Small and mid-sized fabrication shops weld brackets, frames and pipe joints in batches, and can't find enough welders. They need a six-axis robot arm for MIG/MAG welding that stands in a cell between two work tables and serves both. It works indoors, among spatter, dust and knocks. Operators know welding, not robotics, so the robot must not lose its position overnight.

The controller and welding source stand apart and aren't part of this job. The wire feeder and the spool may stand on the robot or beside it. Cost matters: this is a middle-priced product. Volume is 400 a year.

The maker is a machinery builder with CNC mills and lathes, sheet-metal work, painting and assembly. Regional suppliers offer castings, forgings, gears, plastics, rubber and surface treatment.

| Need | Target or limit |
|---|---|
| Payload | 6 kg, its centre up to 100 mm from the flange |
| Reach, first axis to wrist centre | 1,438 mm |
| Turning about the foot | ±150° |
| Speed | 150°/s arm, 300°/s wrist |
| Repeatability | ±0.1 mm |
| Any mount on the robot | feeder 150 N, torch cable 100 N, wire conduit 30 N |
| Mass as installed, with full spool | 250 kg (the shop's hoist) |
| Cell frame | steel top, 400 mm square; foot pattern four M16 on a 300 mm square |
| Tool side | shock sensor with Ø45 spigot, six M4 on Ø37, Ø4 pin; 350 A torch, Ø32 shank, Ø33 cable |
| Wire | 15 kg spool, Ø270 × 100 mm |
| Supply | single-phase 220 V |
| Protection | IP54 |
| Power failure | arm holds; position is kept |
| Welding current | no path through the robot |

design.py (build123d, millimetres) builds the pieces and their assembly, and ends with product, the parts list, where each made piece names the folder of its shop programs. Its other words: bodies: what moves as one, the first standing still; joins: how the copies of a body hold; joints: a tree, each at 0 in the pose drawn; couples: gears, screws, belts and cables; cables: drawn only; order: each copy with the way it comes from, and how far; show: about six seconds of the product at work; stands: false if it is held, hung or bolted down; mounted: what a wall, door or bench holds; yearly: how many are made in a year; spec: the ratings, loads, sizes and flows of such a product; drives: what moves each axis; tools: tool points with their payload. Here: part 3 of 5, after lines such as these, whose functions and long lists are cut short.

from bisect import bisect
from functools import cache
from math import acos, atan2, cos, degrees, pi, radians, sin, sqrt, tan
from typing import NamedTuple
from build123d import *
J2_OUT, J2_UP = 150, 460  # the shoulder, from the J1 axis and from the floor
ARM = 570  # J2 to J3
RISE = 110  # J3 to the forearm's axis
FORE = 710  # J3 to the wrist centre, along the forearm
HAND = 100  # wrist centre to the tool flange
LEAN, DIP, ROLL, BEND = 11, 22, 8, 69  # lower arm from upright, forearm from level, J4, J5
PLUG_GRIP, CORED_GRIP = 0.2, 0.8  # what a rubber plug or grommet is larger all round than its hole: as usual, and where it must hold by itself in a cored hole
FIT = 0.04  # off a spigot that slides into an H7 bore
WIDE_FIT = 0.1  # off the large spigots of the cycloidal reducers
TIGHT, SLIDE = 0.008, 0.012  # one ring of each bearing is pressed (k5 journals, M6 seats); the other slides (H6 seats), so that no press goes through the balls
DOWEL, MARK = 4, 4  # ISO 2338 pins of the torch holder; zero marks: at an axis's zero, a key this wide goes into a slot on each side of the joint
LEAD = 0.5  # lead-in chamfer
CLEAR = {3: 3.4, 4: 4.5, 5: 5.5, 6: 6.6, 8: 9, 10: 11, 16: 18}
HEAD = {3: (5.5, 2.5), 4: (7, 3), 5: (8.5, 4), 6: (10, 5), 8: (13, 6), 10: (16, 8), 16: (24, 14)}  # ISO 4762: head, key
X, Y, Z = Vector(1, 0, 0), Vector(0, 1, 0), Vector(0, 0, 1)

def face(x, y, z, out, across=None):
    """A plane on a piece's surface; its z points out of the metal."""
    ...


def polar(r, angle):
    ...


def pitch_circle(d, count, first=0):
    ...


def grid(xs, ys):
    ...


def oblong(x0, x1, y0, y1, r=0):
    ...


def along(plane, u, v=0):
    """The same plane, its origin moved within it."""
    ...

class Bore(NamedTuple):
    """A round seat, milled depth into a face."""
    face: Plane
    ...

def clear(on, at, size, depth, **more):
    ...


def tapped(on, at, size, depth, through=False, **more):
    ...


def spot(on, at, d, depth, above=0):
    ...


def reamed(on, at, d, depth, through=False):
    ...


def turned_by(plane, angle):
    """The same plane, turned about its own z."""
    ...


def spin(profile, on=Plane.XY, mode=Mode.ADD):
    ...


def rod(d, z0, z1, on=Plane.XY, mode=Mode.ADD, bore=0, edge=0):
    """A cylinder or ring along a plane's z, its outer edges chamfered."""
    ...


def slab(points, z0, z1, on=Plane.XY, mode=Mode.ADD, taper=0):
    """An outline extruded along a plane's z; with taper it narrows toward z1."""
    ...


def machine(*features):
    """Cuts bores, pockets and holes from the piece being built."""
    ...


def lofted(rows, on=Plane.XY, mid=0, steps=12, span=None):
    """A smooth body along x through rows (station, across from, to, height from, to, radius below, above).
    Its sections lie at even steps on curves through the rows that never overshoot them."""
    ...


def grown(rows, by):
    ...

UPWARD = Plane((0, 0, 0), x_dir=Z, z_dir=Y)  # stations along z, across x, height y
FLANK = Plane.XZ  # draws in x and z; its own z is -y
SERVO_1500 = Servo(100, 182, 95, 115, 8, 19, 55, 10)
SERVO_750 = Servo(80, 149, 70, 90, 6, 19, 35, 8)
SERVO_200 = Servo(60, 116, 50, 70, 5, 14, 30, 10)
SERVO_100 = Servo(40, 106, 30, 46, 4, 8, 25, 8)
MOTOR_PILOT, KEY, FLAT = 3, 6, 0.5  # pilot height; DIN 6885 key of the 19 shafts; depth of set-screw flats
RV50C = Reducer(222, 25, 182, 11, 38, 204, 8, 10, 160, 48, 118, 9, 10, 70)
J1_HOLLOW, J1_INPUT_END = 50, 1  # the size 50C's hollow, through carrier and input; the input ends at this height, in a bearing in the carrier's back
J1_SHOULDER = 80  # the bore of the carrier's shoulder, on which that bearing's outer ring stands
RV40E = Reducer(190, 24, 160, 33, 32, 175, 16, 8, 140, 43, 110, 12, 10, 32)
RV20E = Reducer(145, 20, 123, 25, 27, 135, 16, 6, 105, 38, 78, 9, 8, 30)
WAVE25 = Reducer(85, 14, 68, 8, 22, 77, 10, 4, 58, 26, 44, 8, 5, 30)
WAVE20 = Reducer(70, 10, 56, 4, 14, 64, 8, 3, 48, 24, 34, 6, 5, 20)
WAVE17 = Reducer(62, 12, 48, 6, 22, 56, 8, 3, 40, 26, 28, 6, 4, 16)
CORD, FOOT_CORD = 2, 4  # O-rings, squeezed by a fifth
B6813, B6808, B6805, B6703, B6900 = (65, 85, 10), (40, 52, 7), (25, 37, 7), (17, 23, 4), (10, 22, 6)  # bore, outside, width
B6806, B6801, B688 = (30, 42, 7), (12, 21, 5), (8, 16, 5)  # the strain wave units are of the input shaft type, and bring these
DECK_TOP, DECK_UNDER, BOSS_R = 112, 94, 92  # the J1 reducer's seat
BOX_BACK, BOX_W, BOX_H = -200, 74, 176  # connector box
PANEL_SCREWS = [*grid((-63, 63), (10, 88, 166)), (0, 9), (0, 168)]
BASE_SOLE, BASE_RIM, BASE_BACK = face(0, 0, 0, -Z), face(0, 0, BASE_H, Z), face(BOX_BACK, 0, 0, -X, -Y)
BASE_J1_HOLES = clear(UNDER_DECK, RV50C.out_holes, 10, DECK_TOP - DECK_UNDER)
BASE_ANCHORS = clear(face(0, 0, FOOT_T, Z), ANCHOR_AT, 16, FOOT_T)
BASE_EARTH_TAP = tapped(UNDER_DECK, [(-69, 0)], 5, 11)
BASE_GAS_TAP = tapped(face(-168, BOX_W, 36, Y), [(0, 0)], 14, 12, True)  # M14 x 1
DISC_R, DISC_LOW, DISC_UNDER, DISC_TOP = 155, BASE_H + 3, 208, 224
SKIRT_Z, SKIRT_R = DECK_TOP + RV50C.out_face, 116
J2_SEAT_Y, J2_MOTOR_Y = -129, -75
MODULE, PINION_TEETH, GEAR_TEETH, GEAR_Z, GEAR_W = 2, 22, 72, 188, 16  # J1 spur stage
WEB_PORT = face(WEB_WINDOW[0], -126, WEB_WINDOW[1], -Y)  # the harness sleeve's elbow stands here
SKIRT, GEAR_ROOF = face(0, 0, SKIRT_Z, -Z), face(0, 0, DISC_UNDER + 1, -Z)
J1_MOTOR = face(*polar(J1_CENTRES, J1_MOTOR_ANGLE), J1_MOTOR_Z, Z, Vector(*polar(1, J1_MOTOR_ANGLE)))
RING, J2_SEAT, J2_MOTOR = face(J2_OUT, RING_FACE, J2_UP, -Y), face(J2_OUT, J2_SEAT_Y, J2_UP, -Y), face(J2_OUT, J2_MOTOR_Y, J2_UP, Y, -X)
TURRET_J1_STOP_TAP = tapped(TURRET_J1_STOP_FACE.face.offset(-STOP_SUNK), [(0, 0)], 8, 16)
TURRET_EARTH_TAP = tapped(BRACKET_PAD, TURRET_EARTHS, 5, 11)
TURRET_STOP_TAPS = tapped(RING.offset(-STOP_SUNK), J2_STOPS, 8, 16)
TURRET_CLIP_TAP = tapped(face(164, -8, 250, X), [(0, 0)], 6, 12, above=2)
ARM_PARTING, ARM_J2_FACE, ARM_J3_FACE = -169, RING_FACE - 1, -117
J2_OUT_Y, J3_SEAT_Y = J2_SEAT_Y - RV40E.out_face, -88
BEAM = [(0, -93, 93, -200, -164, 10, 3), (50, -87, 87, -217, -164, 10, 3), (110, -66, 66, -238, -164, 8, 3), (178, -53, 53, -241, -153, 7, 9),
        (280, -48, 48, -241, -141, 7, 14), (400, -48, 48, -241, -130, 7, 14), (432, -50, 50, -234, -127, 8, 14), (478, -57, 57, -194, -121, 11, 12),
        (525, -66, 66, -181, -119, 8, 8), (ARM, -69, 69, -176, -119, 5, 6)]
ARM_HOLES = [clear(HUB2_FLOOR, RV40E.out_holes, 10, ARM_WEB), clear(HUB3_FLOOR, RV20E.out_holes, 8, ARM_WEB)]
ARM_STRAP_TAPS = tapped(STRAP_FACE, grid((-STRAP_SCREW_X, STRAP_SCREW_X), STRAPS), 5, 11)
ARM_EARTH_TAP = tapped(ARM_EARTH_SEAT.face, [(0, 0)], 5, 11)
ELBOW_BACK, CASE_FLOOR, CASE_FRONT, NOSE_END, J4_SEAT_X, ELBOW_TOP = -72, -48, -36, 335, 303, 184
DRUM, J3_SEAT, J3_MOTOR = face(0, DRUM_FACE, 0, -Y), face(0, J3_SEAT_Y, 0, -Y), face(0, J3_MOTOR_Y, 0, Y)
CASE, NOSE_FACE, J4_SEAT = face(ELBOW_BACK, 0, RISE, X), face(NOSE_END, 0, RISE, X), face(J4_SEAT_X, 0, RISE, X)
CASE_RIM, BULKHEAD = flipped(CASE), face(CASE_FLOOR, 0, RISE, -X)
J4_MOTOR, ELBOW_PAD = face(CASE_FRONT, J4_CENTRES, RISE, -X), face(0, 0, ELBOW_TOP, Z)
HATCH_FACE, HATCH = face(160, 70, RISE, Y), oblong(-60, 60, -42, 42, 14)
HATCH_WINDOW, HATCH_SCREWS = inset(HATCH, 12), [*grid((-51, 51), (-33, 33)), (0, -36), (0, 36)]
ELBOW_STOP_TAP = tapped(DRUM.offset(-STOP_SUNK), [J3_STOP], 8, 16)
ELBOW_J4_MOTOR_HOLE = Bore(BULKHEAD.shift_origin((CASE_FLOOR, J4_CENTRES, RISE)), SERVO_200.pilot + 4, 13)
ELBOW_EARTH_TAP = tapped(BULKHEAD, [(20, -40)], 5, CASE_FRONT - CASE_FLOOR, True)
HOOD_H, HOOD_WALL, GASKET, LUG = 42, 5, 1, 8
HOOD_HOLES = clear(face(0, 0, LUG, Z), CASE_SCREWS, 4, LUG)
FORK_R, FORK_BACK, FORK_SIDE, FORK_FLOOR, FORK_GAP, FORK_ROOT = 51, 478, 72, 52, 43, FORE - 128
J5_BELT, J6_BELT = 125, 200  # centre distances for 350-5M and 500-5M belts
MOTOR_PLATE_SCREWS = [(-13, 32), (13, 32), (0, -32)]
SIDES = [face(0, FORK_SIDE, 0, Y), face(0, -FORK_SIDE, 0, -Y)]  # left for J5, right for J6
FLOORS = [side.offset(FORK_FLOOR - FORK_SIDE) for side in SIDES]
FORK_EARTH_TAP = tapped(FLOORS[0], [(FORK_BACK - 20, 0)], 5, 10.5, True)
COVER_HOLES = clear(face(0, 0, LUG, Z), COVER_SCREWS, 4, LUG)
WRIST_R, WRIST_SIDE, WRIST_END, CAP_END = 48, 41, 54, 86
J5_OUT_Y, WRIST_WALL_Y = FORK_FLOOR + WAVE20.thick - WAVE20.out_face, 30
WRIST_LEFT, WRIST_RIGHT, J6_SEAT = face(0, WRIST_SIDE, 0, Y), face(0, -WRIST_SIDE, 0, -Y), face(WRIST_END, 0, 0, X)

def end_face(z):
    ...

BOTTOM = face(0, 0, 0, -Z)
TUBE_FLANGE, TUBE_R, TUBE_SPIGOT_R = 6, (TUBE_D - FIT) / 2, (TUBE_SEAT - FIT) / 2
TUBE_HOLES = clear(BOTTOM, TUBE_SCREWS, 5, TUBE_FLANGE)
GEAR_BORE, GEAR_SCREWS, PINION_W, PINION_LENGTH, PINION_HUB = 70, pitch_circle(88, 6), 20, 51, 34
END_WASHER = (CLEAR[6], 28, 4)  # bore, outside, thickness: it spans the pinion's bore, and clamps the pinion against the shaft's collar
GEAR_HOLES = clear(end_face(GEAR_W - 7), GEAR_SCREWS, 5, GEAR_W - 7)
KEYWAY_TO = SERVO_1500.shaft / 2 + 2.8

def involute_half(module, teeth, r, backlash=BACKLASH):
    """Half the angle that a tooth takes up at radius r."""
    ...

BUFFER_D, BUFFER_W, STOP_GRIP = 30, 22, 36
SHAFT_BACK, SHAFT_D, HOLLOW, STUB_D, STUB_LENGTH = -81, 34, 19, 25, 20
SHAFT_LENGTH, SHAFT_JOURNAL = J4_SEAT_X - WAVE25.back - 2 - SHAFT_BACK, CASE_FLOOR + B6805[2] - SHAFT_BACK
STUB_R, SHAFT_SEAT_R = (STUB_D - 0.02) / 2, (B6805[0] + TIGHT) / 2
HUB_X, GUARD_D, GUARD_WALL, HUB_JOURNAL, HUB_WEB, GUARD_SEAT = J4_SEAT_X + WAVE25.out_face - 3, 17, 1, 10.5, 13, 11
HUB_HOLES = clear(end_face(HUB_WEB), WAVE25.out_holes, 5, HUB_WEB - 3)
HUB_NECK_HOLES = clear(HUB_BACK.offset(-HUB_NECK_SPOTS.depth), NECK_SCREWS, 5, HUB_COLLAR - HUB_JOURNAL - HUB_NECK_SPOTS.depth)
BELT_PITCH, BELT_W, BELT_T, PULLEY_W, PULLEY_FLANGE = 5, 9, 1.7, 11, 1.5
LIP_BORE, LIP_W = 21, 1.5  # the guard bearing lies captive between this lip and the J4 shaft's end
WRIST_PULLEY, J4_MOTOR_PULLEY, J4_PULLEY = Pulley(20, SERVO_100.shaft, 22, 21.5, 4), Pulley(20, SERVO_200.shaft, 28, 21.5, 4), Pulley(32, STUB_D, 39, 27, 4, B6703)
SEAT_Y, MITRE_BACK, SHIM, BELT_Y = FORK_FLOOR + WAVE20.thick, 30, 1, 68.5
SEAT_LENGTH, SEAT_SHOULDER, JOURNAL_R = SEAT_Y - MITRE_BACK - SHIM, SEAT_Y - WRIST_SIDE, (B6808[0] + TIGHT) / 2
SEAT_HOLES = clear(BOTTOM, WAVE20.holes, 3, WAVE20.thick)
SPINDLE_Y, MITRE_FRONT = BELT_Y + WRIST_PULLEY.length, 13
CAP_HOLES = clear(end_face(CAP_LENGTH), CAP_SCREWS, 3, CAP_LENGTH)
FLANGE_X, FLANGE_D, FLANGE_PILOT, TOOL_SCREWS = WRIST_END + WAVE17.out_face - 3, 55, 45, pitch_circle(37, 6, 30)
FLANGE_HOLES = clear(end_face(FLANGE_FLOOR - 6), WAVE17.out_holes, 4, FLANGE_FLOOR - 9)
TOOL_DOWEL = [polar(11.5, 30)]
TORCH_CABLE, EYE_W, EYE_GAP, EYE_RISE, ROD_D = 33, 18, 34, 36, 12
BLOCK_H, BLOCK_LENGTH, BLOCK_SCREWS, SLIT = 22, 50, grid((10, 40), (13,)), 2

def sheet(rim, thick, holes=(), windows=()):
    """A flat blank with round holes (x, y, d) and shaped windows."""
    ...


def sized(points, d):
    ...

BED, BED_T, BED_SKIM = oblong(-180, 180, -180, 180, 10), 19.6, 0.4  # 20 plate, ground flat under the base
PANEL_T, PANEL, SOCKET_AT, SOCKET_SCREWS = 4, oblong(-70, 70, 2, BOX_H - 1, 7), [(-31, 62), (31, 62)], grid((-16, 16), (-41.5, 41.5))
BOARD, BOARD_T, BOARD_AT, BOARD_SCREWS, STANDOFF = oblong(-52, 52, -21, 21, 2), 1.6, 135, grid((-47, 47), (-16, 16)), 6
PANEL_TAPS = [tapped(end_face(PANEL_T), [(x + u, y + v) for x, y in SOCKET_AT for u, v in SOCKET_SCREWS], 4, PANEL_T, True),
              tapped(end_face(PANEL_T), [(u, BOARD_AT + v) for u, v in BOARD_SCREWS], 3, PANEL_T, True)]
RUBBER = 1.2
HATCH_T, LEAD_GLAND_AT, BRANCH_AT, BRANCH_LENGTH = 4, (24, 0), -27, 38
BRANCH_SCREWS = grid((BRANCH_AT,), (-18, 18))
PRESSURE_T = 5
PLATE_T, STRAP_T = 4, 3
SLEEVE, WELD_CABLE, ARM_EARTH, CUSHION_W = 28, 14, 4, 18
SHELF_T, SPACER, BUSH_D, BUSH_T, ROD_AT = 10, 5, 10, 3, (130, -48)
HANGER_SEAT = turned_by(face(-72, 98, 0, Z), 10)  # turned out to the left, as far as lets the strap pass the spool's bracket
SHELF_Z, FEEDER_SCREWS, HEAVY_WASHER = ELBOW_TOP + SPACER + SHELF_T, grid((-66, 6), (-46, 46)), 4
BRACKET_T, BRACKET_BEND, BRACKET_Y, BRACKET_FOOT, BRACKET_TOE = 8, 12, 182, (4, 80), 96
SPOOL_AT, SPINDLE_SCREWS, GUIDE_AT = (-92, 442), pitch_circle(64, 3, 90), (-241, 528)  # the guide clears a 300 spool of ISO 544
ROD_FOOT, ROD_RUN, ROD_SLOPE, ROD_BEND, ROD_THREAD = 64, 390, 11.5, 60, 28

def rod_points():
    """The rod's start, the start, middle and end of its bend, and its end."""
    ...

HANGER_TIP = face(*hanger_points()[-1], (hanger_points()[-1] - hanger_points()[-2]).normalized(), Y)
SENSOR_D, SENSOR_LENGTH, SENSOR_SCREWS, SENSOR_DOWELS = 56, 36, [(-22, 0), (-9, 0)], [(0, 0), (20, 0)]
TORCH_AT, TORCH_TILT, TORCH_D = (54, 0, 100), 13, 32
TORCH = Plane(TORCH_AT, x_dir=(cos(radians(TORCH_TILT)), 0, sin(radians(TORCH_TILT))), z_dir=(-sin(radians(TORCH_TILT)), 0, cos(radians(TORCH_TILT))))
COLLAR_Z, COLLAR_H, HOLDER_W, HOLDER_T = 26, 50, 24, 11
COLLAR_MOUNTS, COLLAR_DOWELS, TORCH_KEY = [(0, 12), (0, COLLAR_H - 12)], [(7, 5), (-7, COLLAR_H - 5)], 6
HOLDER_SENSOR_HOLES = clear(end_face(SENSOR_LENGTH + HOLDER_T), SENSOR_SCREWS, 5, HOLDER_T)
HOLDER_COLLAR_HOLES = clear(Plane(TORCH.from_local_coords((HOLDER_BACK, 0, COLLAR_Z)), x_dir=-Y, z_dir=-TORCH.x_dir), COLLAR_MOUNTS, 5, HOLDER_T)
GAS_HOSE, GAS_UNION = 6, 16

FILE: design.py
def make_standoff():
    with BuildPart() as p:
        slab(pitch_circle(5.5 / cos(pi / 6), 6), 0, STANDOFF)
        rod(3, -PANEL_T, 0)
        rod(3, 1, STANDOFF, mode=Mode.SUBTRACT)
    return p.part


def race(size):
    return size[0] + 0.32 * (size[1] - size[0])


def balls(size, play=0, mode=Mode.ADD):
    """The row of balls, drawn as one ring."""
    with Locations((0, 0, size[2] / 2)):
        Torus((size[0] + size[1]) / 4, 0.14 * (size[1] - size[0]) + play, mode=mode)


@cache
def make_inner_ring(size):
    with BuildPart() as p:
        rod(race(size), 0, size[2], bore=size[0])
        balls(size, 0.03, Mode.SUBTRACT)
    return p.part


@cache
def make_outer_ring(size):
    """The outer ring with the balls, and the shields that lie below its faces."""
    with BuildPart() as p:
        rod(size[1], 0, size[2], bore=size[1] - 0.3 * (size[1] - size[0]))
        rod(size[1] - 1, 0.3, size[2] - 0.3, bore=race(size) + 0.06)
        balls(size)
    return p.part


@cache
def make_lip_seal(size):
    r, outer, w = size[0] / 2, size[1] / 2, size[2]
    with BuildPart() as p:
        spin([(r + 1, 0), (outer, 0), (outer, w), (outer - 1.5, w), (outer - 1.5, 1.5), (r + 2.2, 1.5), (r + 2.2, w - 1), (r + 0.8, w - 1), (r - 0.2, w - 2.5), (r + 1, w - 4.5)])
    return p.part


@cache
def make_o_ring(bore, cord=CORD):
    with BuildPart() as p:
        Torus(bore / 2 + cord / 2, cord / 2)
    return p.part


def face_groove(bore, z, into):
    """An O-ring's groove in a face at height z; into is the way that it sinks."""
    rod(bore + 2.7 * CORD, *sorted((z, z + into * 0.8 * CORD)), mode=Mode.SUBTRACT, bore=bore)


@cache
def make_blanking_plug(d, wall, grip=PLUG_GRIP):
    with BuildPart() as p:
        spin([(0, 0.5), (d / 2 - 2, 0.5), (d / 2 - 2, -wall), (d / 2 + grip, -wall), (d / 2 + grip, 0), (d / 2 + 3, 0), (d / 2 + 2, 2), (0, 2)])
    return p.part


GLAND_H, BRANCH_DEEP, BRANCH_ROW = 20, 44, 35  # the branch connector's cables lie BRANCH_ROW under the cover
THROUGH_HATCH = sized(pitch_circle(15, 6), 6)


def make_gland(thread, length, cables):
    """A gland, with the insert that grips and seals its cables."""
    with BuildPart() as p:
        rod(thread, -length, 0)
        slab(pitch_circle((thread + 4) / cos(pi / 6), 6), 0, 6)
        spin([(0, 6), (thread / 2 + 1, 6), (thread / 2 + 1, GLAND_H, 3), (0, GLAND_H)])
        rod(thread - 7, -length, 6, mode=Mode.SUBTRACT)
        for x, y, d in cables:
            rod(d, 6, GLAND_H, Plane((x, y, 0)), Mode.SUBTRACT)
    return p.part


BRANCH_TAPS = tapped(end_face(0), BRANCH_SCREWS, 4, 8)


def make_branch_connector():
    """A socket block with a keyed plug in each end, x and y as on the hatch cover. The crimp contacts go into the plugs after the leads are threaded."""
    half = BRANCH_LENGTH / 2
    with BuildPart() as p:
        slab(oblong(BRANCH_AT - 8, BRANCH_AT + 8, -26, 26, 2), -BRANCH_DEEP, 0)
        slab(oblong(BRANCH_AT - half, BRANCH_AT + half, -24, 24, 2), 2 - BRANCH_DEEP, 20 - BRANCH_DEEP)
        machine(BRANCH_TAPS)
    return p.part


CONDUIT_THREAD, CONDUIT_BEND, CONDUIT_ANGLE, CONDUIT_BORE, CONDUIT_NUT = 22, 40, 45, 29, 39
TIE_W, TIE_T = 4.8, 1.3


def conduit_end(share=1):
    """A section of the conduit elbow's bend, which turns toward +x."""
    sideways, ahead = polar(1, CONDUIT_ANGLE * share)
    return face(CONDUIT_BEND * (1 - sideways), 0, 6 + CONDUIT_BEND * ahead, Vector(ahead, 0, sideways), Vector(sideways, 0, -ahead))


def make_conduit_elbow():
    """Holds and seals the harness sleeve's end at the turret."""
    with BuildPart() as p:
        rod(36, -CONDUIT_THREAD, 0, bore=CONDUIT_BORE)
        rod(46, 0, 6, bore=CONDUIT_BORE)
        with BuildSketch(conduit_end(0)):
            Circle(18)
            Circle(CONDUIT_BORE / 2, mode=Mode.SUBTRACT)
        revolve(axis=Axis((CONDUIT_BEND, 0, 6), Y), revolution_arc=CONDUIT_ANGLE)
        rod(CONDUIT_NUT, 0, GLAND_H, conduit_end(), bore=SLEEVE, edge=1.5)
    return p.part


def make_earth_tie():
    """Binds the lower arm's earth wire, which lies on +y, to the conduit elbow's nut."""
    nut, wire = CONDUIT_NUT / 2, ARM_EARTH / 2
    slope = acos((nut - wire) / (nut + wire))
    with BuildPart() as p:
        slab(oblong(-nut - 5, 1 - nut, -3, 3, 1), -TIE_W / 2 - 1, TIE_W / 2 + 1)
        for thick, mode in ((TIE_T, Mode.ADD), (0, Mode.SUBTRACT)):
            r, half = nut + thick, TIE_W / 2 if thick else TIE_W
            apex = r / cos(slope)
            side = (apex + r) / tan(slope)
            slab([(0, apex, wire + thick), (-side, -r, r), (side, -r, r)], -half, half, mode=mode)
    return p.part


# what runs up the J1 tube (x, y, d): J1 power and encoder, J2 power and encoder, power trunk, signal trunk, gas hose, earth
THROUGH_J1 = [(-6, 11, 9), (-13.5, 2.5, 6), (7.5, 11, 9), (14.5, 1.5, 6), (6, -9.5, 12), (-7, -9.5, 10), (0, 1.5, GAS_HOSE), (-15, -5.5, 4)]
THROUGH_WEB = [(-6.5, -1, 12), (6.5, -1, 10), (0.5, 8.5, GAS_HOSE)]  # the trunks and the hose, on their way into the sleeve
EARTH_WIRE = 2.5
THROUGH_J4 = [*sized(pitch_circle(7.6, 4, 45), 5), *sized([(9, 0), (0, 9)], EARTH_WIRE)]  # J5 and J6, power and encoder; earths of forearm and elbow


def make_cable_grommet(seat, cables, grip=PLUG_GRIP):
    """Grips and seals cables where they pass a wall."""
    r = seat / 2
    with BuildPart() as p:
        spin([(0, -8), (r - 1, -8), (r + grip, -7), (r + grip, 0), (r + 3, 0), (r + 2, 3), (0, 3)])
        for x, y, d in cables:
            rod(d, -8, 3, Plane((x, y, 0)), Mode.SUBTRACT)
    return p.part


def clip_eye(d):
    return 0, -d / 2 - 12, d / 2 + 2


def make_cable_clip(d):
    eye = Plane(clip_eye(d), z_dir=X)
    with BuildPart() as p:
        slab(oblong(-9, 9, eye.origin.Y, 8), 0, 2)
        rod(d + 3.6, -9, 9, eye)
        rod(d, -9, 9, eye, Mode.SUBTRACT)
        rod(CLEAR[6], 0, 2, mode=Mode.SUBTRACT)
    return p.part


def make_cable_tie(d, width, head):
    """A strap round a cable that runs along z, with its buckle."""
    with BuildPart() as p:
        slab(oblong(d / 2 - 1, d / 2 + head, -head / 2, head / 2, 1), -width / 2 - 1, width / 2 + 1)
        rod(d + 4, -width / 2, width / 2)
        rod(d, -width, width, mode=Mode.SUBTRACT)
    return p.part


# the conduit's strap sits on a sleeve, which takes the screw's preload, and is pinched between two wide washers
HANGER_STRAP_W, HANGER_STRAP_HEAD, HANGER_EYE_D, HANGER_EYE = 24, 18, 7.7, 14  # the eye grips the sleeve; its distance from the conduit's axis
HANGER_SLEEVE, HANGER_WASHER = (5.3, 8, 25), (5.3, 15, 1.2)  # bore, outside, length


def make_conduit_strap():
    with BuildPart() as p:
        add(make_cable_tie(WIRE_CONDUIT, HANGER_STRAP_W, HANGER_STRAP_HEAD))
        rod(HANGER_EYE_D, -HANGER_STRAP_W, HANGER_STRAP_W, Plane((HANGER_EYE, 0, 0)), Mode.SUBTRACT)
    return p.part


SOCKET_FLANGE = oblong(-21.5, 21.5, -46.5, 46.5, 4)


def make_socket_gasket():
    with BuildPart() as p:
        sheet(SOCKET_FLANGE, RUBBER, sized(SOCKET_SCREWS, 4.2), [oblong(-17.5, 17.5, -33, 33, 2)])
    return p.part


def make_socket():
    """Han 10B bulkhead housing with its insert and locking studs."""
    with BuildPart() as p:
        slab(SOCKET_FLANGE, 0, 5)
        slab(oblong(-21, 21, -36, 36, 5), 5, 29)
        slab(oblong(-17, 17, -32, 32, 2), -18, 0)
        slab(oblong(-17, 17, -32, 32, 2), 17, 29, mode=Mode.SUBTRACT)
        for v in (-22, 22):
            rod(6, -24, 24, Plane((0, v, 12), z_dir=X))
        machine(clear(end_face(5), SOCKET_SCREWS, 4, 5), spot(end_face(17), grid((-10, 0, 10), range(-24, 25, 8)), 3, 6))
    return p.part


# ---------------------------------------------------------------- servo motors: z = 0 on the flange's face, shaft toward +z
def stations(m):
    """Where the stator, the brake and the encoder end."""
    return -round(0.62 * m.length), -round(0.84 * m.length), -m.length


def plug_height(m):
    return 26 if m is SERVO_1500 else 10


def plug(m, encoder, side=0):
    """Where the power or the encoder lead enters its plug: at its tip, or at one side."""
    stator, brake, end = stations(m)
    return (m.side / 2 + plug_height(m) / (2 if side else 1), 6 * side, (brake + end) / 2 if encoder else stator + 0.12 * m.length)


def motor_frame(m):
    """The square frame, its corners fluted for the screws."""
    half, flute = m.side / 2, m.holes[0][0] - HEAD[m.screw][0] / 2 - 0.7
    corner = [(half, flute - 3, 2), (flute, flute, 3), (flute - 3, half, 2)]
    return [(x * c - y * s, x * s + y * c, r) for c, s in ((1, 0), (0, 1), (-1, 0), (0, -1)) for x, y, r in corner]


def motor_plug(m, encoder):
    x, _, z = plug(m, encoder)
    if m is SERVO_1500:
        rod(22 if encoder else 28, -plug_height(m) - 12, 0, Plane((x, 0, z), z_dir=X), edge=1.5)
    else:
        slab(oblong(-6, 6, z - 6, z + 6, 2), 0.36 * m.side, x, Plane.YZ)


@cache
def make_motor(m):
    stator = stations(m)[0]
    with BuildPart() as p:
        slab(oblong(-m.side / 2, m.side / 2, -m.side / 2, m.side / 2, 0.14 * m.side if m.screw > 5 else 2), -m.flange, 0)
        slab(motor_frame(m), stator, -m.flange)
        rod(m.pilot - FIT, 0, MOTOR_PILOT)
        motor_plug(m, False)
        rod(0.5 * m.side, stator + 6, -m.flange - 6, mode=Mode.SUBTRACT)
        rod(m.shaft + 0.06, stator, 0, mode=Mode.SUBTRACT)
        rod(m.shaft + 7, 0, MOTOR_PILOT, mode=Mode.SUBTRACT)
        machine(clear(end_face(0), m.holes, m.screw, m.flange))
    return p.part


@cache
def make_brake(m):
    stator, brake, _ = stations(m)
    with BuildPart() as p:
        slab(motor_frame(m), brake, stator - 1.5)
        rod(0.8 * m.side, stator - 1.5, stator)
        rod(m.shaft + 0.06, brake, stator, mode=Mode.SUBTRACT)
        rod(0.62 * m.side, brake + 4, brake + 8, mode=Mode.SUBTRACT)
    return p.part


@cache
def make_encoder(m):
    _, brake, end = stations(m)
    with BuildPart() as p:
        spin([(0, end), (0.42 * m.side, end, 3), (0.44 * m.side, brake), (0, brake)])
        motor_plug(m, True)
        rod(0.6 * m.side, end + 4, brake, mode=Mode.SUBTRACT)
    return p.part


@cache
def make_rotor(m):
    """The shaft with its magnets, the brake disc and the code disc."""
    stator, brake, end = stations(m)
    with BuildPart() as p:
        rod(m.shaft - 0.02, end + 7, m.reach, edge=LEAD)
        rod(0.5 * m.side - 1.5, stator + 8, -m.flange - 8)
        rod(0.62 * m.side - 2, brake + 4.5, brake + 7.5)
        rod(0.5 * m.side, end + 7, end + 8)
        if m.screw > 5:
            rod(m.shaft + 6, 1, 5)
            slab(oblong(-KEY / 2 + 0.01, KEY / 2 - 0.01, 8, m.reach - 3, 2.9), 0, m.shaft / 2 + 2.5, Plane.YZ)
            rod(6, m.reach - 16, m.reach, mode=Mode.SUBTRACT)
        else:
            slab(oblong(m.shaft / 2 - FLAT, m.shaft, -m.shaft, m.shaft), 6, m.reach, mode=Mode.SUBTRACT)
    return p.part


# ---------------------------------------------------------------- reducers: case, output and input, their teeth not drawn
def out_taps(u):
    return tapped(end_face(u.out_face), u.out_holes, u.out_screw, 2 * u.out_screw + 2)


def out_ring(u):
    """The bore of the O-ring in a cycloidal unit's output face: inside the bolt circle, so that no screw hole lets grease by."""
    return u.out_pcd - 28


INPUT_BEARINGS = {WAVE25: (B6806, -8), WAVE20: (B6801, -4), WAVE17: (B6801, -22)}  # size and height; J6's stands in a neck, close behind the mitre gear


def back_wall(u):
    """Where the back wall of a strain wave unit's case ends inside."""
    return INPUT_BEARINGS[u][0][2] - u.back


@cache
def make_reducer_case(u):
    cycloidal = u.flange > 100
    r, pilot, inner = u.flange / 2 - 0.02, (u.pilot - (WIDE_FIT if cycloidal else FIT)) / 2, u.out / 2 + 0.02
    room = [(inner, u.front), (inner, u.thick), (inner + 3, u.thick), (inner + 3, 4), (inner, 4)]  # the race of the output bearing
    back = [(inner, -u.back)]
    if not cycloidal:
        (_, seat, _), z = INPUT_BEARINGS[u]
        neck = [(seat / 2 + 3.5, z), (seat / 2 + 3.5, -u.back)] if z < -u.back else []
        back = [(inner, back_wall(u)), (seat / 2, back_wall(u)), (seat / 2, z), *neck]
    with BuildPart() as p:
        spin([(pilot - LEAD, -u.back), (pilot, LEAD - u.back), (pilot, 0), (r, 0), (r, u.thick), (pilot, u.thick), (pilot, u.front - LEAD), (pilot - LEAD, u.front), *room, *back])
        if cycloidal:
            face_groove(u.pilot, 0, 1)
        machine(clear(end_face(u.thick), u.holes, u.screw, u.thick))
    return p.part

CARRIER_BEARING = Bore(face(0, 0, 1 - RV50C.back, -Z), B6813[1] + SLIDE, J1_INPUT_END + RV50C.back - 1, LEAD)  # for the centre gear's lower bearing


@cache
def make_reducer_output(u):
    cycloidal = u.flange > 100
    r = (u.out - (WIDE_FIT if cycloidal else FIT)) / 2
    back, wave, nose = 1 - u.back if cycloidal else back_wall(u) + 1, (u.core / 2 + 0.5, u.thick + 1), u.thick + 2 + B688[2]
    if u is RV50C:
        core = [(J1_HOLLOW / 2, u.out_face), (J1_HOLLOW / 2, J1_INPUT_END + 1), (J1_SHOULDER / 2, J1_INPUT_END + 1)]
    elif cycloidal:
        core = [(u.core / 2 + 0.04, u.out_face)]
    elif u is WAVE25:
        core = [(HOLLOW / 2, u.out_face), (HOLLOW / 2, wave[1]), wave]
    else:
        core = [(0, u.out_face), (0, nose + 1), (6.5, nose + 1), (6.5, nose), (B688[1] / 2, nose), (B688[1] / 2, wave[1]), wave]
    with BuildPart() as p:
        spin([(r, back), (r, 4.05), (r + 3, 4.05), (r + 3, u.thick - 0.05), (r, u.thick - 0.05), (r, u.out_face - LEAD), (r - LEAD, u.out_face), *core, (core[-1][0], back)])
        if cycloidal:
            face_groove(out_ring(u), u.out_face, -1)
        machine(out_taps(u))
        if u is RV50C:
            machine(CARRIER_BEARING)
    return p.part


SLEEVE_TAPS = tapped(face(0, 0, SKIRT_Z - GEAR_Z, -Z), GEAR_SCREWS, 5, 8, True)


def make_j1_input():
    """The hollow input gear of the J1 reducer, with a flange for the centre gear and a journal at each end."""
    gear, upper, lower = SKIRT_Z - GEAR_Z, SKIRT_Z - DISC_UNDER - 2, J1_INPUT_END - B6813[2]
    hollow, journal = J1_HOLLOW / 2, (B6813[0] + TIGHT) / 2
    with BuildPart() as p:
        spin([(hollow, J1_INPUT_END), (journal - LEAD, J1_INPUT_END), (journal, J1_INPUT_END - LEAD), (journal, lower), (RV50C.core / 2, lower), (RV50C.core / 2, gear + 8), (52, gear + 8), (52, gear),
              ((GEAR_BORE - FIT) / 2, gear), ((GEAR_BORE - FIT) / 2, upper), (journal, upper), (journal, upper - B6813[2]), (hollow, upper - B6813[2])])
        machine(SLEEVE_TAPS)
    return p.part


def input_web(m):
    """How far from the motor's face the input gear's retaining screw bears."""
    return m.reach + 10


@cache
def make_input_gear(m, u):
    """The input gear of a cycloidal unit, on the motor's keyed shaft; z as on the motor."""
    with BuildPart() as p:
        rod(u.core, 5, input_web(m) + 22, edge=LEAD)
        rod(m.shaft, 5, m.reach + 1, mode=Mode.SUBTRACT)
        slab(oblong(0, KEYWAY_TO, -KEY / 2, KEY / 2), 5, m.reach + 1, mode=Mode.SUBTRACT)
        machine(spot(end_face(input_web(m) + 22), [(0, 0)], 12, 22), clear(end_face(input_web(m)), [(0, 0)], 6, 10))
    return p.part


def make_j4_input():
    end = -WAVE25.back - STUB_LENGTH
    with BuildPart() as p:
        rod(WAVE25.core, -WAVE25.back - 2, WAVE25.thick, bore=HOLLOW)
        rod(2 * STUB_R, end, -WAVE25.back - 2, bore=HOLLOW)
        for angle in (0, 90):
            slab(oblong(STUB_R - FLAT, 20, -9, 9), end, end + 14, Plane.XY.rotated((0, 0, angle)), Mode.SUBTRACT)
    return p.part


def wave_shaft(u, start):
    """A wave generator between its two journals."""
    rod(B6801[0], start, back_wall(u) + 1)
    rod(u.core, back_wall(u) + 1, u.thick)
    rod(B688[0], u.thick, u.thick + 2 + B688[2])


def make_j5_input():
    with BuildPart() as p:
        wave_shaft(WAVE20, SEAT_Y - BELT_Y)
        rod(WRIST_PULLEY.bore - 0.02, SEAT_Y - SPINDLE_Y, SEAT_Y - BELT_Y)
        slab(oblong(WRIST_PULLEY.bore / 2 - FLAT, 9, -9, 9), SEAT_Y - SPINDLE_Y, SEAT_Y - SPINDLE_Y + 10, mode=Mode.SUBTRACT)
    return p.part


def make_j6_input():
    with BuildPart() as p:
        wave_shaft(WAVE17, MITRE_BACK - WRIST_END)
        rod(B6900[0] - 0.02, MITRE_FRONT - WRIST_END, MITRE_BACK - WRIST_END)
        slab(oblong(B6900[0] / 2 - FLAT, 9, -9, 9), MITRE_FRONT - WRIST_END, MITRE_BACK - WRIST_END - 0.5, mode=Mode.SUBTRACT)
    return p.part


MITRE_MODULE, MITRE_TEETH, MITRE_FACE, MITRE_HUB = 1.5, 20, 5, 22
MITRE_TAP = tapped(face(MITRE_HUB / 2, 0, MITRE_BACK - 5, X), [(0, 0)], 4, 7, True)


def make_mitre_gear():
    """Straight mitre gear; the apex of its cones is the origin."""
    m, cone = MITRE_MODULE, MITRE_MODULE * MITRE_TEETH / 2 / sin(pi / 4)
    small, virtual = 1 - MITRE_FACE / cone, MITRE_TEETH / cos(pi / 4)
    heel = lambda h, f=1: (f * (cone + h) * sin(pi / 4), f * (cone - h) * cos(pi / 4))  # radius and height, h above the pitch cone
    flank = [(h, (cone + h) * sin(radians(involute_half(m, virtual, cone + h, 0.3)))) for h in (-1.5 * m, -0.5 * m, 0, 0.5 * m, 0.95 * m)]
    tooth = [Wire.make_polygon([(heel(h, f)[0], f * w, heel(h, f)[1]) for h, w in flank + [(h, -w) for h, w in flank[::-1]]]) for f in (1, small)]
    one = Solid.make_loft(tooth, ruled=True)
    with BuildPart() as p:
        toe, back = heel(-1.3 * m, small), heel(-1.3 * m)
        spin([(B6900[0] / 2, MITRE_FRONT), (toe[0], toe[1]), back, (back[0] - 1, back[1] + 2), (MITRE_HUB / 2, back[1] + 2), (MITRE_HUB / 2, MITRE_BACK), (B6900[0] / 2, MITRE_BACK)])
        add([Rot(0, 0, k * 360 / MITRE_TEETH) * one for k in range(MITRE_TEETH)])
        machine(MITRE_TAP)
    return p.part


@cache
def make_belt(r0, r1, centres):
    """A toothed belt, drawn smooth: its teeth lie in the pulleys' grooves."""
    lean = degrees(acos((r0 - r1) / centres))

    def loop(by):
        a, b = (Vector(*polar(r0 + by, lean)), Vector(centres, 0) + Vector(*polar(r1 + by, lean)))
        c, d = Vector(b.X, -b.Y), Vector(a.X, -a.Y)
        return Wire([Edge.make_line(a, b), Edge.make_three_point_arc(b, (centres + r1 + by, 0), c), Edge.make_line(c, d), Edge.make_three_point_arc(d, (-r0 - by, 0), a)])
    with BuildPart() as p:
        extrude(Face(loop(BELT_T), [loop(0)]), BELT_W, dir=Z)
    return p.part


# ---------------------------------------------------------------- wire feeder: x and y as on the elbow, z = 0 on its spacers
FEEDER_BASE, WIRE_Y, WIRE_Z, ROLL_D, FEEDER_MOTOR = 18, -41, 88, 36, face(-52, -4, 136, Y)
FEEDER_TAPS = tapped(BOTTOM, FEEDER_SCREWS, 6, 13)
ROLL_TAPS = tapped(face(-84, -20, WIRE_Z, -Y), grid((0,), (-ROLL_D / 2, ROLL_D / 2)), 6, 11)
GAS_NIPPLE = face(-23, 10, 42, Y)
OUTLET_TAP = tapped(face(-18, WIRE_Y, WIRE_Z, X), [(0, 0)], 12, 13)


def make_wire_feeder():
    with BuildPart() as p:
        slab(oblong(-78, 18, -56, 56, 6), 0, FEEDER_BASE)
        slab(oblong(-120, -70, -40, 20, 6), 6, FEEDER_BASE + 8)
        slab([(-60, FEEDER_BASE), (6, FEEDER_BASE), (6, 70, 8), (-12, 150, 20), (-84, 168, 24), (-150, 112, 10), (-150, 66, 10), (-60, 44, 10)], 4, 20, FLANK)
        slab(oblong(-156, -132, WIRE_Z - 14, WIRE_Z + 14, 5), 20, 52, FLANK)  # inlet guide
        rod(14, 0, 26, face(-156, WIRE_Y, WIRE_Z, -X))
        slab(oblong(-42, -18, WIRE_Z - 20, WIRE_Z + 20, 5), 20, 58, FLANK)  # outlet block
        slab([(-128, 124, 5), (-44, 124, 5), (-44, 142, 6), (-128, 136, 5)], 20, 50, FLANK)  # pressure lever and its knob
        slab(pitch_circle(22, 10), 0, 28, face(-114, -36, 134, Z))
        rod(16, 28, 32, face(-114, -36, 134, Z), edge=1)
        slab(oblong(-44, -2, 28, 56, 4), 20, 46, FLANK)  # gas valve
        rod(12, 46, 58, along(FLANK, -23, 42), edge=1)
        rod(11, -16, 0, GAS_NIPPLE, edge=1)
        spin([(0, 0), (37, 0, 3), (37, 28, 3), (31, 28), (31, 84, 5), (22, 84), (22, 98, 4), (0, 98)], FEEDER_MOTOR)
        machine(FEEDER_TAPS, ROLL_TAPS, OUTLET_TAP)
    return p.part


def make_feeder_roll():
    with BuildPart() as p:
        rod(6, -10, 0)
        rod(ROLL_D - 0.2, 0, 28, edge=1)
        rod(20, 28, 38, edge=2)
    return p.part


def make_torch_socket():
    """Euro connector with the torch cable's nut."""
    with BuildPart() as p:
        spin([(0, -12), (6, -12), (6, 0), (15, 0), (15, 10), (20, 10, 1), (20, 34, 2), (0, 34)])
    return p.part


# ---------------------------------------------------------------- wire spool: z along its axis, from the bracket
SPOOL_D, SPOOL_W, SPOOL_Z, HUB_FLANGE, WIRE_CONDUIT = 270, 100, 17, 14, 10
SPOUT = face(0, 0, 36, Vector(*polar(1, -100)), Z)
HUB_MOUNT = tapped(BOTTOM, SPINDLE_SCREWS, 8, HUB_FLANGE, True)


def make_conduit_holder():
    """A post with the coupling at which the wire enters its conduit."""
    with BuildPart() as p:
        rod(8, -BRACKET_T, 0)
        rod(14, 0, SPOUT.origin.Z)
        rod(18, -10, 26, SPOUT, edge=1)
        rod(4, -10, 26, SPOUT, Mode.SUBTRACT)
    return p.part


def make_hub_spindle():
    with BuildPart() as p:
        rod(82, 0, HUB_FLANGE)
        rod(30, HUB_FLANGE, SPOOL_Z - 1)
        rod(20, SPOOL_Z - 1, SPOOL_Z + SPOOL_W - 8)
        rod(30, SPOOL_Z + SPOOL_W - 8, SPOOL_Z + SPOOL_W)
        machine(HUB_MOUNT)
    return p.part


def make_hub_sleeve():
    end = SPOOL_Z + SPOOL_W
    with BuildPart() as p:
        spin([(10.04, SPOOL_Z - 1), (38, SPOOL_Z - 1), (38, SPOOL_Z + 3), (25, SPOOL_Z + 3), (25, end + 16), (17, end + 16), (17, end - 8), (10.04, end - 8)])
    return p.part


def make_hub_nut():
    with BuildPart() as p:
        slab(pitch_circle(76, 12), 0, 14)
        rod(50, 0, 14, mode=Mode.SUBTRACT)
    return p.part


def make_spool():
    """The plastic reel; the wire is wound on its barrel."""
    with BuildPart() as p:
        spin([(25.2, 3), (40, 3), (40, 0), (SPOOL_D / 2, 0), (SPOOL_D / 2, 4), (78, 4), (78, SPOOL_W - 4), (SPOOL_D / 2, SPOOL_W - 4), (SPOOL_D / 2, SPOOL_W), (25.2, SPOOL_W),
              (25.2, SPOOL_W - 6), (74, SPOOL_W - 6), (74, 8), (25.2, 8)])
    return p.part


def make_wire_coil():
    with BuildPart() as p:
        rod(SPOOL_D - 24, 4, SPOOL_W - 4, bore=156)
    return p.part


# ---------------------------------------------------------------- shock sensor and torch
SENSOR_TAPS = tapped(end_face(SENSOR_LENGTH), SENSOR_SCREWS, 5, 10)
SENSOR_MOUNT = clear(end_face(8), TOOL_SCREWS, 4, 12)
SENSOR_DOWEL_HOLES = [reamed(face(0, 0, -3, -Z), [(x, -y) for x, y in TOOL_DOWEL], DOWEL, 5), reamed(end_face(SENSOR_LENGTH), SENSOR_DOWELS, DOWEL, 5)]
SENSOR_SOCKET = face(*polar(SENSOR_D / 2 + 8, -60), 10, Vector(*polar(1, -60)), Z)  # M8 socket of its contact
NUT_Z, NECK_START, NECK_STRAIGHT, NECK_BEND, NECK_ANGLE, NECK_END, NOZZLE = 142, 166, 24, 50, 35, 18, 62


def make_shock_sensor():
    r = SENSOR_D / 2
    with BuildPart() as p:
        spin([(0, -3), (FLANGE_PILOT / 2 - LEAD, -3), ((FLANGE_PILOT - FIT) / 2, LEAD - 3), ((FLANGE_PILOT - FIT) / 2, 0), (r, 0), (r, 18), (r - 2, 20), (r - 2, 24), (r, 26),
              (r, SENSOR_LENGTH, 1), (0, SENSOR_LENGTH)])
        rod(8, -10, 0, SENSOR_SOCKET)
        machine(spot(end_face(SENSOR_LENGTH), TOOL_SCREWS, 7.6, SENSOR_LENGTH - 8), SENSOR_MOUNT, SENSOR_TAPS, *SENSOR_DOWEL_HOLES)
    return p.part


TORCH_CORE, JACKET_END = 26, 122


def make_torch_body():
    """The brass core, which carries the welding current."""
    with BuildPart() as p:
        spin([(0, 0), (TORCH_CORE / 2, 0), (TORCH_CORE / 2, JACKET_END), (15, JACKET_END), (12, 136, 3), (12, NUT_Z + 12), (0, NUT_Z + 12)])
    return p.part


def make_torch_jacket():
    """The insulation between the core and the clamp, 3 thick, with a key under its collar and spanner flats below the clamp."""
    r = (TORCH_D - 0.02) / 2
    with BuildPart() as p:
        spin([(TORCH_CORE / 2, 0), (21, 0, 2), (21, COLLAR_Z), (r, COLLAR_Z), (r, JACKET_END, 1), (TORCH_CORE / 2, JACKET_END)])
        slab(oblong(-20, 1 - r, 0.01 - TORCH_KEY / 2, TORCH_KEY / 2 - 0.01), COLLAR_Z, COLLAR_Z + 5.5)
        for angle in (0, 180):
            slab(oblong(r - 1.5, r + 1, -10, 10), 88, 98, turned_by(Plane.XY, angle), Mode.SUBTRACT)
    return p.part


def make_torch_nut():
    with BuildPart() as p:
        rod(29, NUT_Z, NECK_START, edge=1.5)
        rod(24, NUT_Z, NUT_Z + 12, mode=Mode.SUBTRACT)
    return p.part


def nozzle_seat():
    """Where the swan neck ends."""
    bent = Vector(NECK_BEND * (cos(radians(NECK_ANGLE)) - 1), 0, NECK_START + NECK_STRAIGHT + NECK_BEND * sin(radians(NECK_ANGLE)))
    heading = Vector(-sin(radians(NECK_ANGLE)), 0, cos(radians(NECK_ANGLE)))
    return Plane(bent + heading * NECK_END, x_dir=Y, z_dir=heading)


def make_torch_neck():
    with BuildPart() as p:
        rod(17, NECK_START, NECK_START + NECK_STRAIGHT)
        revolve(p.faces().sort_by(Axis.Z)[-1], Axis((-NECK_BEND, 0, NECK_START + NECK_STRAIGHT), -Y), NECK_ANGLE)
        rod(17, -NECK_END, 0, nozzle_seat())
    return p.part


def make_nozzle():
    """Gas nozzle round the contact tip."""
    with BuildPart() as p:
        spin([(0, 0), (11, 0), (11, 42), (9, NOZZLE), (7.5, NOZZLE), (9, 40), (9, 24), (3.5, 24), (3.5, NOZZLE - 6), (2, NOZZLE - 1), (0, NOZZLE - 1)])
    return p.part


def make_weld_plug():
    with BuildPart() as p:
        spin([(0, 0), (10, 0), (16, 26), (16, 70), (6.5, 70), (6.5, 92), (0, 92)])
    return p.part


# ---------------------------------------------------------------- the two white foam wraps
FOAM, ARM_WRAP = 3, (104, 272)
FORE_WRAP = [(382, -54, 54, -52, 52, 45, 45), (412, -78, 78, -52, 52, 36, 36), (448, -102, 102, -51.5, 51.5, 22, 22), (480, -102, 102, -51, 51, 17, 17), (598, -102, 102, -51, 51, 17, 17)]


def wrap(rows, span, on, mid, steps):
    with BuildPart() as p:
        add(lofted(grown(rows, FOAM), on, mid, steps, span))
        add(lofted(rows, on, mid, steps, (span[0] - 1, span[1] + 1)), mode=Mode.SUBTRACT)
    return p.part


def make_arm_wrap():
    """It passes over the harness and its lowest strap."""
    return wrap([(s, a0, a1, b0 - 6, *rest) for s, a0, a1, b0, *rest in BEAM], ARM_WRAP, UPWARD, ARM_PARTING, 8)


def make_forearm_wrap():
    return wrap(FORE_WRAP, (FORE_WRAP[0][0] + 1, FORE_WRAP[-1][0] - 1), Plane.XY, 0, 27)


# ================================================================ where everything stands
WORLD = Pos(0, 0, BED_T) * Rot(0, 0, -90)  # under the foot, x toward the work
ARM_AT = WORLD * Pos(J2_OUT, 0, J2_UP) * Rot(0, LEAN, 0)
ELBOW_AT = ARM_AT * Pos(0, 0, ARM) * Rot(0, DIP - LEAN, 0)
FORE_AT = ELBOW_AT * Pos(0, 0, RISE) * Rot(ROLL, 0, 0)
WRIST_AT = FORE_AT * Pos(FORE, 0, 0) * Rot(0, BEND, 0)
BEVEL_AT = WRIST_AT * Rot(0, 180 / MITRE_TEETH, 0)  # half a tooth on, so that the mitre gears mesh


def on(link, plane, up=0):
    return link * plane.offset(up).location


def each(link, holes, up=0):
    """A place on every hole of a pattern."""
    return [on(link, holes.face, up) * Pos(*p) for p in holes.at]


def ring_of(place, points, up):
    return [place * Pos(*p, up) for p in points]


TURN_OVER = Rot(180, 0, 0)
PANEL_AT, BOARD_PLACE = on(WORLD, BASE_BACK, GASKET), on(WORLD, face(BOX_BACK - GASKET, 0, BOARD_AT, X))
TUBE_AT, GEAR_AT = WORLD * Pos(0, 0, DECK_UNDER - TUBE_FLANGE), WORLD * Pos(0, 0, GEAR_Z)
J1_UNIT, J2_UNIT, J3_UNIT, J4_UNIT = on(WORLD, SKIRT), on(WORLD, J2_SEAT), on(ELBOW_AT, J3_SEAT), on(ELBOW_AT, J4_SEAT)
J5_UNIT, J6_UNIT = on(FORE_AT, face(FORE, SEAT_Y, 0, -Y)), on(WRIST_AT, J6_SEAT)
J2_OUTPUT, J3_OUTPUT = on(ARM_AT, face(0, J2_SEAT_Y, 0, -Y)), on(ARM_AT, face(0, J3_SEAT_Y, ARM, -Y))
J4_OUTPUT, J5_OUTPUT, J6_OUTPUT = on(FORE_AT, face(J4_SEAT_X, 0, 0, X)), on(WRIST_AT, face(0, SEAT_Y, 0, -Y)), on(WRIST_AT, face(WRIST_END, 0, 0, X, Z))
M1, M2, M3, M4 = on(WORLD, J1_MOTOR) * Rot(0, 0, 90) * TURN_OVER, on(WORLD, J2_MOTOR) * TURN_OVER, on(ELBOW_AT, J3_MOTOR) * TURN_OVER, on(ELBOW_AT, J4_MOTOR)
PLATES = [on(FORE_AT, along(floor, FORE - belt)) for floor, belt in zip(FLOORS, (J5_BELT, J6_BELT))]
M5, M6 = (plate * Rot(0, 0, 180) for plate in PLATES)
J1_ROTOR = on(WORLD, J1_MOTOR) * Rot(0, 0, 180 + 180 / PINION_TEETH) * TURN_OVER  # a gap of the pinion faces the centre gear
PINION_AT = J1_ROTOR * Pos(0, 0, 5 + PINION_LENGTH) * TURN_OVER
SHAFT_AT, HUB_AT = on(ELBOW_AT, face(SHAFT_BACK, 0, RISE, X)), on(FORE_AT, face(HUB_X, 0, 0, X))
J4_TEETH_X = CASE_FLOOR - 12
J4_PULLEY_AT, J4_MOTOR_PULLEY_AT = on(ELBOW_AT, face(J4_TEETH_X, 0, RISE, -X)), M4 * Pos(0, 0, CASE_FRONT - J4_TEETH_X + PULLEY_W) * TURN_OVER
WRIST_PULLEYS = [*(m * Pos(0, 0, BELT_Y + PULLEY_W - FORK_FLOOR) * TURN_OVER for m in (M5, M6)), on(FORE_AT, face(FORE, BELT_Y, 0, Y)), on(BEVEL_AT, face(0, -BELT_Y, 0, -Y))]
SEAT_AT, SPINDLE_AT = on(FORE_AT, face(FORE, -SEAT_Y, 0, Y)), on(BEVEL_AT, face(0, -SPINDLE_Y, 0, Y))
MITRES = [on(BEVEL_AT, face(0, 0, 0, -Y)), on(WRIST_AT, face(0, 0, 0, X))]
HOOD_AT, COVERS = on(ELBOW_AT, CASE_RIM, GASKET), [on(FORE_AT, side, GASKET) for side in SIDES]
FLANGE_AT, TOOL_AT = J6_OUTPUT * Pos(0, 0, FLANGE_X - WRIST_END), J6_OUTPUT * Pos(0, 0, HAND - WRIST_END)
TORCH_PLACE = TOOL_AT * TORCH.location
COLLAR_AT = TORCH_PLACE * Pos(0, 0, COLLAR_Z)
SHELF_AT, FEEDER_AT = ELBOW_AT * Pos(0, 0, SHELF_Z - SHELF_T), ELBOW_AT * Pos(0, 0, SHELF_Z + SPACER)
ROD_PLACE = SHELF_AT * Pos(*ROD_AT, SHELF_T + BLOCK_H / 2)
BLOCK_AT, ROD_END = on(ROD_PLACE, face(0, 0, 0, X)), face(*rod_points()[-1], Z).rotated((0, 90 - ROD_SLOPE, 0))
EYE_AT = on(ROD_PLACE, ROD_END) * Pos(-EYE_RISE, 0, -EYE_W)
STOPS = [*each(WORLD, TURRET_STOP_TAPS), *each(ELBOW_AT, ELBOW_STOP_TAP), *each(WORLD, TURRET_J1_STOP_TAP)]
EARTHS = [each(link, tap)[k] * Rot(0, 0, turn) for link, tap, k, turn in ((WORLD, BASE_EARTH_TAP, 0, 90), (WORLD, TURRET_EARTH_TAP, 0, 180), (ELBOW_AT, ELBOW_EARTH_TAP, 0, 180),
                                                                         (FORE_AT, FORK_EARTH_TAP, 0, 90), (WORLD, TURRET_EARTH_TAP, 1, 90), (ARM_AT, ARM_EARTH_TAP, 0, 60))]
GAS_AT = on(WORLD, BASE_GAS_TAP.face)
CONDUIT_AT = on(WORLD, turned_by(WEB_PORT, 70))
EARTH_TIE_AT = on(CONDUIT_AT, conduit_end(), GLAND_H / 2)
HATCH_AT = on(ELBOW_AT, HATCH_FACE, GASKET)
LEAD_GLAND_PLACE = HATCH_AT * Pos(*LEAD_GLAND_AT, HATCH_T)
# the tie is only bound round the welding cable, close under the turret's clip: it swings with the turret, clear of the connector box
TIE_AT = on(WORLD, face(238, 40, 158, Vector(-0.36, -0.48, 0.8), Vector(0.8, -0.6, 0)))
HANGER_BLOCK_AT = on(on(SHELF_AT, HANGER_SEAT, SHELF_T + BLOCK_H / 2), face(0, 0, 0, X))
HANGER_ROD_PLACE = on(HANGER_BLOCK_AT, face(0, 0, BLOCK_LENGTH, Y, -Z))
HANGER_SLEEVE_AT = on(HANGER_ROD_PLACE, HANGER_TIP, HANGER_WASHER[2])
HANGER_AT = HANGER_SLEEVE_AT * Pos(-HANGER_EYE, 0, HANGER_SLEEVE[2] / 2)
BRACKET_AT, SPOOL_PLACE = on(WORLD, face(0, BRACKET_Y, 0, -Y)), on(WORLD, face(SPOOL_AT[0], BRACKET_Y, SPOOL_AT[1], Y))
GUIDE_PLACE = on(WORLD, face(GUIDE_AT[0], BRACKET_Y, GUIDE_AT[1], Y))
CLIP_AT, WELD_PLUG_AT = on(WORLD, TURRET_CLIP_TAP.face), on(WORLD, face(350, 150, 16 - BED_T, -Y, Z))
SQUEEZE = Pos(0, 0, -(RUBBER + GASKET) / 2)  # a gasket under its cover
BEARINGS = {  # place and size
    "J4 shaft bearing": (SHAFT_AT * Pos(0, 0, SHAFT_JOURNAL - B6805[2]), B6805),
    "Guard bearing": (J4_PULLEY_AT * Pos(0, 0, J4_PULLEY.length - LIP_W - B6703[2]), B6703), "J5 bearing": (SEAT_AT * Pos(0, 0, SEAT_SHOULDER), B6808)}
GEAR_BEARINGS = [WORLD * Pos(0, 0, z) for z in (DISC_UNDER + 2, SKIRT_Z - J1_INPUT_END)]  # in the turret and in the J1 carrier; the lower one bears the centre gear's weight
BEVEL_BEARINGS = [SEAT_AT, SEAT_AT * Pos(0, 0, SEAT_LENGTH - B6900[2])]
UNIT_BEARINGS = {  # in the strain wave units
    **{f"{joint} input bearing": (place * Pos(0, 0, INPUT_BEARINGS[u][1]), INPUT_BEARINGS[u][0]) for joint, place, u in (("J4", J4_UNIT, WAVE25), ("J5", J5_UNIT, WAVE20), ("J6", J6_UNIT, WAVE17))},
    **{f"{joint} nose bearing": (place * Pos(0, 0, u.thick + 2), B688) for joint, place, u in (("J5", J5_UNIT, WAVE20), ("J6", J6_UNIT, WAVE17))}}


def motor_screws(motor, m):
    return [place * TURN_OVER for place in ring_of(motor, m.holes, -m.flange)]


def set_on_flat(place, tap, tip_r, length):
    """A set screw whose tip stands tip_r from the axis."""
    r = Vector(tap.face.origin.X, tap.face.origin.Y).length
    return on(place, tap.face, tip_r + length - r)


# Every screw and set screw goes in with a medium threadlocker, which also seals the threads that go through a wall
SCREWS = {  # ISO 4762, class 12.9: size, length, places
    "Anchor bolt": (16, 40, each(WORLD, BASE_ANCHORS, 3)),
    "Panel screw": (5, 12, ring_of(PANEL_AT, PANEL_SCREWS, PANEL_T)),
    "Socket screw": (4, 10, each(PANEL_AT, PANEL_TAPS[0], GASKET + 5)),
    "Board screw": (3, 6, ring_of(BOARD_PLACE, BOARD_SCREWS, STANDOFF + BOARD_T)),
    "Earth screw": (5, 10, [place * Pos(0, 0, 1) for place in EARTHS]),
    "Tube screw": (5, 14, each(TUBE_AT, TUBE_HOLES)),
    "J1 carrier screw": (10, 35, each(WORLD, BASE_J1_HOLES)),
    "J1 case screw": (10, 45, ring_of(J1_UNIT, RV50C.holes, RV50C.thick)),
    "Gear screw": (5, 16, each(GEAR_AT, GEAR_HOLES)),
    "Stop screw": (8, 50, [place * Pos(0, 0, STOP_GRIP) for place in STOPS]),
    "Pinion screw": (6, 16, [PINION_AT * Pos(0, 0, -END_WASHER[2]) * TURN_OVER]),
    "J1 motor screw": (8, 25, motor_screws(M1, SERVO_1500)),
    "J2 motor screw": (8, 20, motor_screws(M2, SERVO_1500)),
    "J2 case screw": (8, 40, ring_of(J2_UNIT, RV40E.holes, RV40E.thick)),
    "J2 arm screw": (10, 40, each(ARM_AT, ARM_HOLES[0], PRESSURE_T)),
    "Input gear screw": (6, 22, [M2 * Pos(0, 0, input_web(SERVO_1500)), M3 * Pos(0, 0, input_web(SERVO_750))]),
    "J3 arm screw": (8, 35, each(ARM_AT, ARM_HOLES[1], PRESSURE_T)),
    "Strap screw": (5, 12, each(ARM_AT, ARM_STRAP_TAPS, STRAP_T)),
    "J3 case screw": (6, 35, ring_of(J3_UNIT, RV20E.holes, RV20E.thick)),
    "J3 motor screw": (6, 16, motor_screws(M3, SERVO_750)),
    "J4 motor screw": (5, 30, ring_of(on(ELBOW_AT, ELBOW_J4_MOTOR_HOLE.face), SERVO_200.holes, 1)),
    "J4 case screw": (4, 22, ring_of(J4_UNIT, WAVE25.holes, WAVE25.thick)),
    "Elbow cover screw": (4, 18, each(HOOD_AT, HOOD_HOLES)),
    "Hatch screw": (4, 12, ring_of(HATCH_AT, HATCH_SCREWS + BRANCH_SCREWS, HATCH_T)),
    "J4 hub screw": (5, 20, each(HUB_AT, HUB_HOLES)),
    "Neck screw": (5, 20, each(HUB_AT, HUB_NECK_HOLES)),
    "J5 case screw": (3, 18, ring_of(J5_UNIT * TURN_OVER, WAVE20.holes, 0)),
    "Seat screw": (3, 18, each(SEAT_AT, SEAT_HOLES)),
    "J5 output screw": (5, 16, ring_of(J5_OUTPUT, WAVE20.out_holes, SEAT_Y - WRIST_WALL_Y)),
    "Wrist motor screw": (4, 12, [place for m in (M5, M6) for place in motor_screws(m, SERVO_100)]),

    "Motor plate screw": (4, 12, [place for plate in PLATES for place in ring_of(plate, MOTOR_PLATE_SCREWS, PLATE_T + 0.8)]),
    "Side cover screw": (4, 18, [place for cover in COVERS for place in each(cover, COVER_HOLES)]),
    "J6 case screw": (3, 20, ring_of(J6_UNIT, WAVE17.holes, WAVE17.thick)),
    "Cap screw": (3, 40, each(J6_UNIT, CAP_HOLES)),
    "Flange screw": (4, 18, each(FLANGE_AT, FLANGE_HOLES)),
    "Sensor screw": (4, 20, each(TOOL_AT, SENSOR_MOUNT)),
    "Torch arm screw": (5, 20, [*each(TOOL_AT, HOLDER_SENSOR_HOLES), *each(TOOL_AT, HOLDER_COLLAR_HOLES)]),
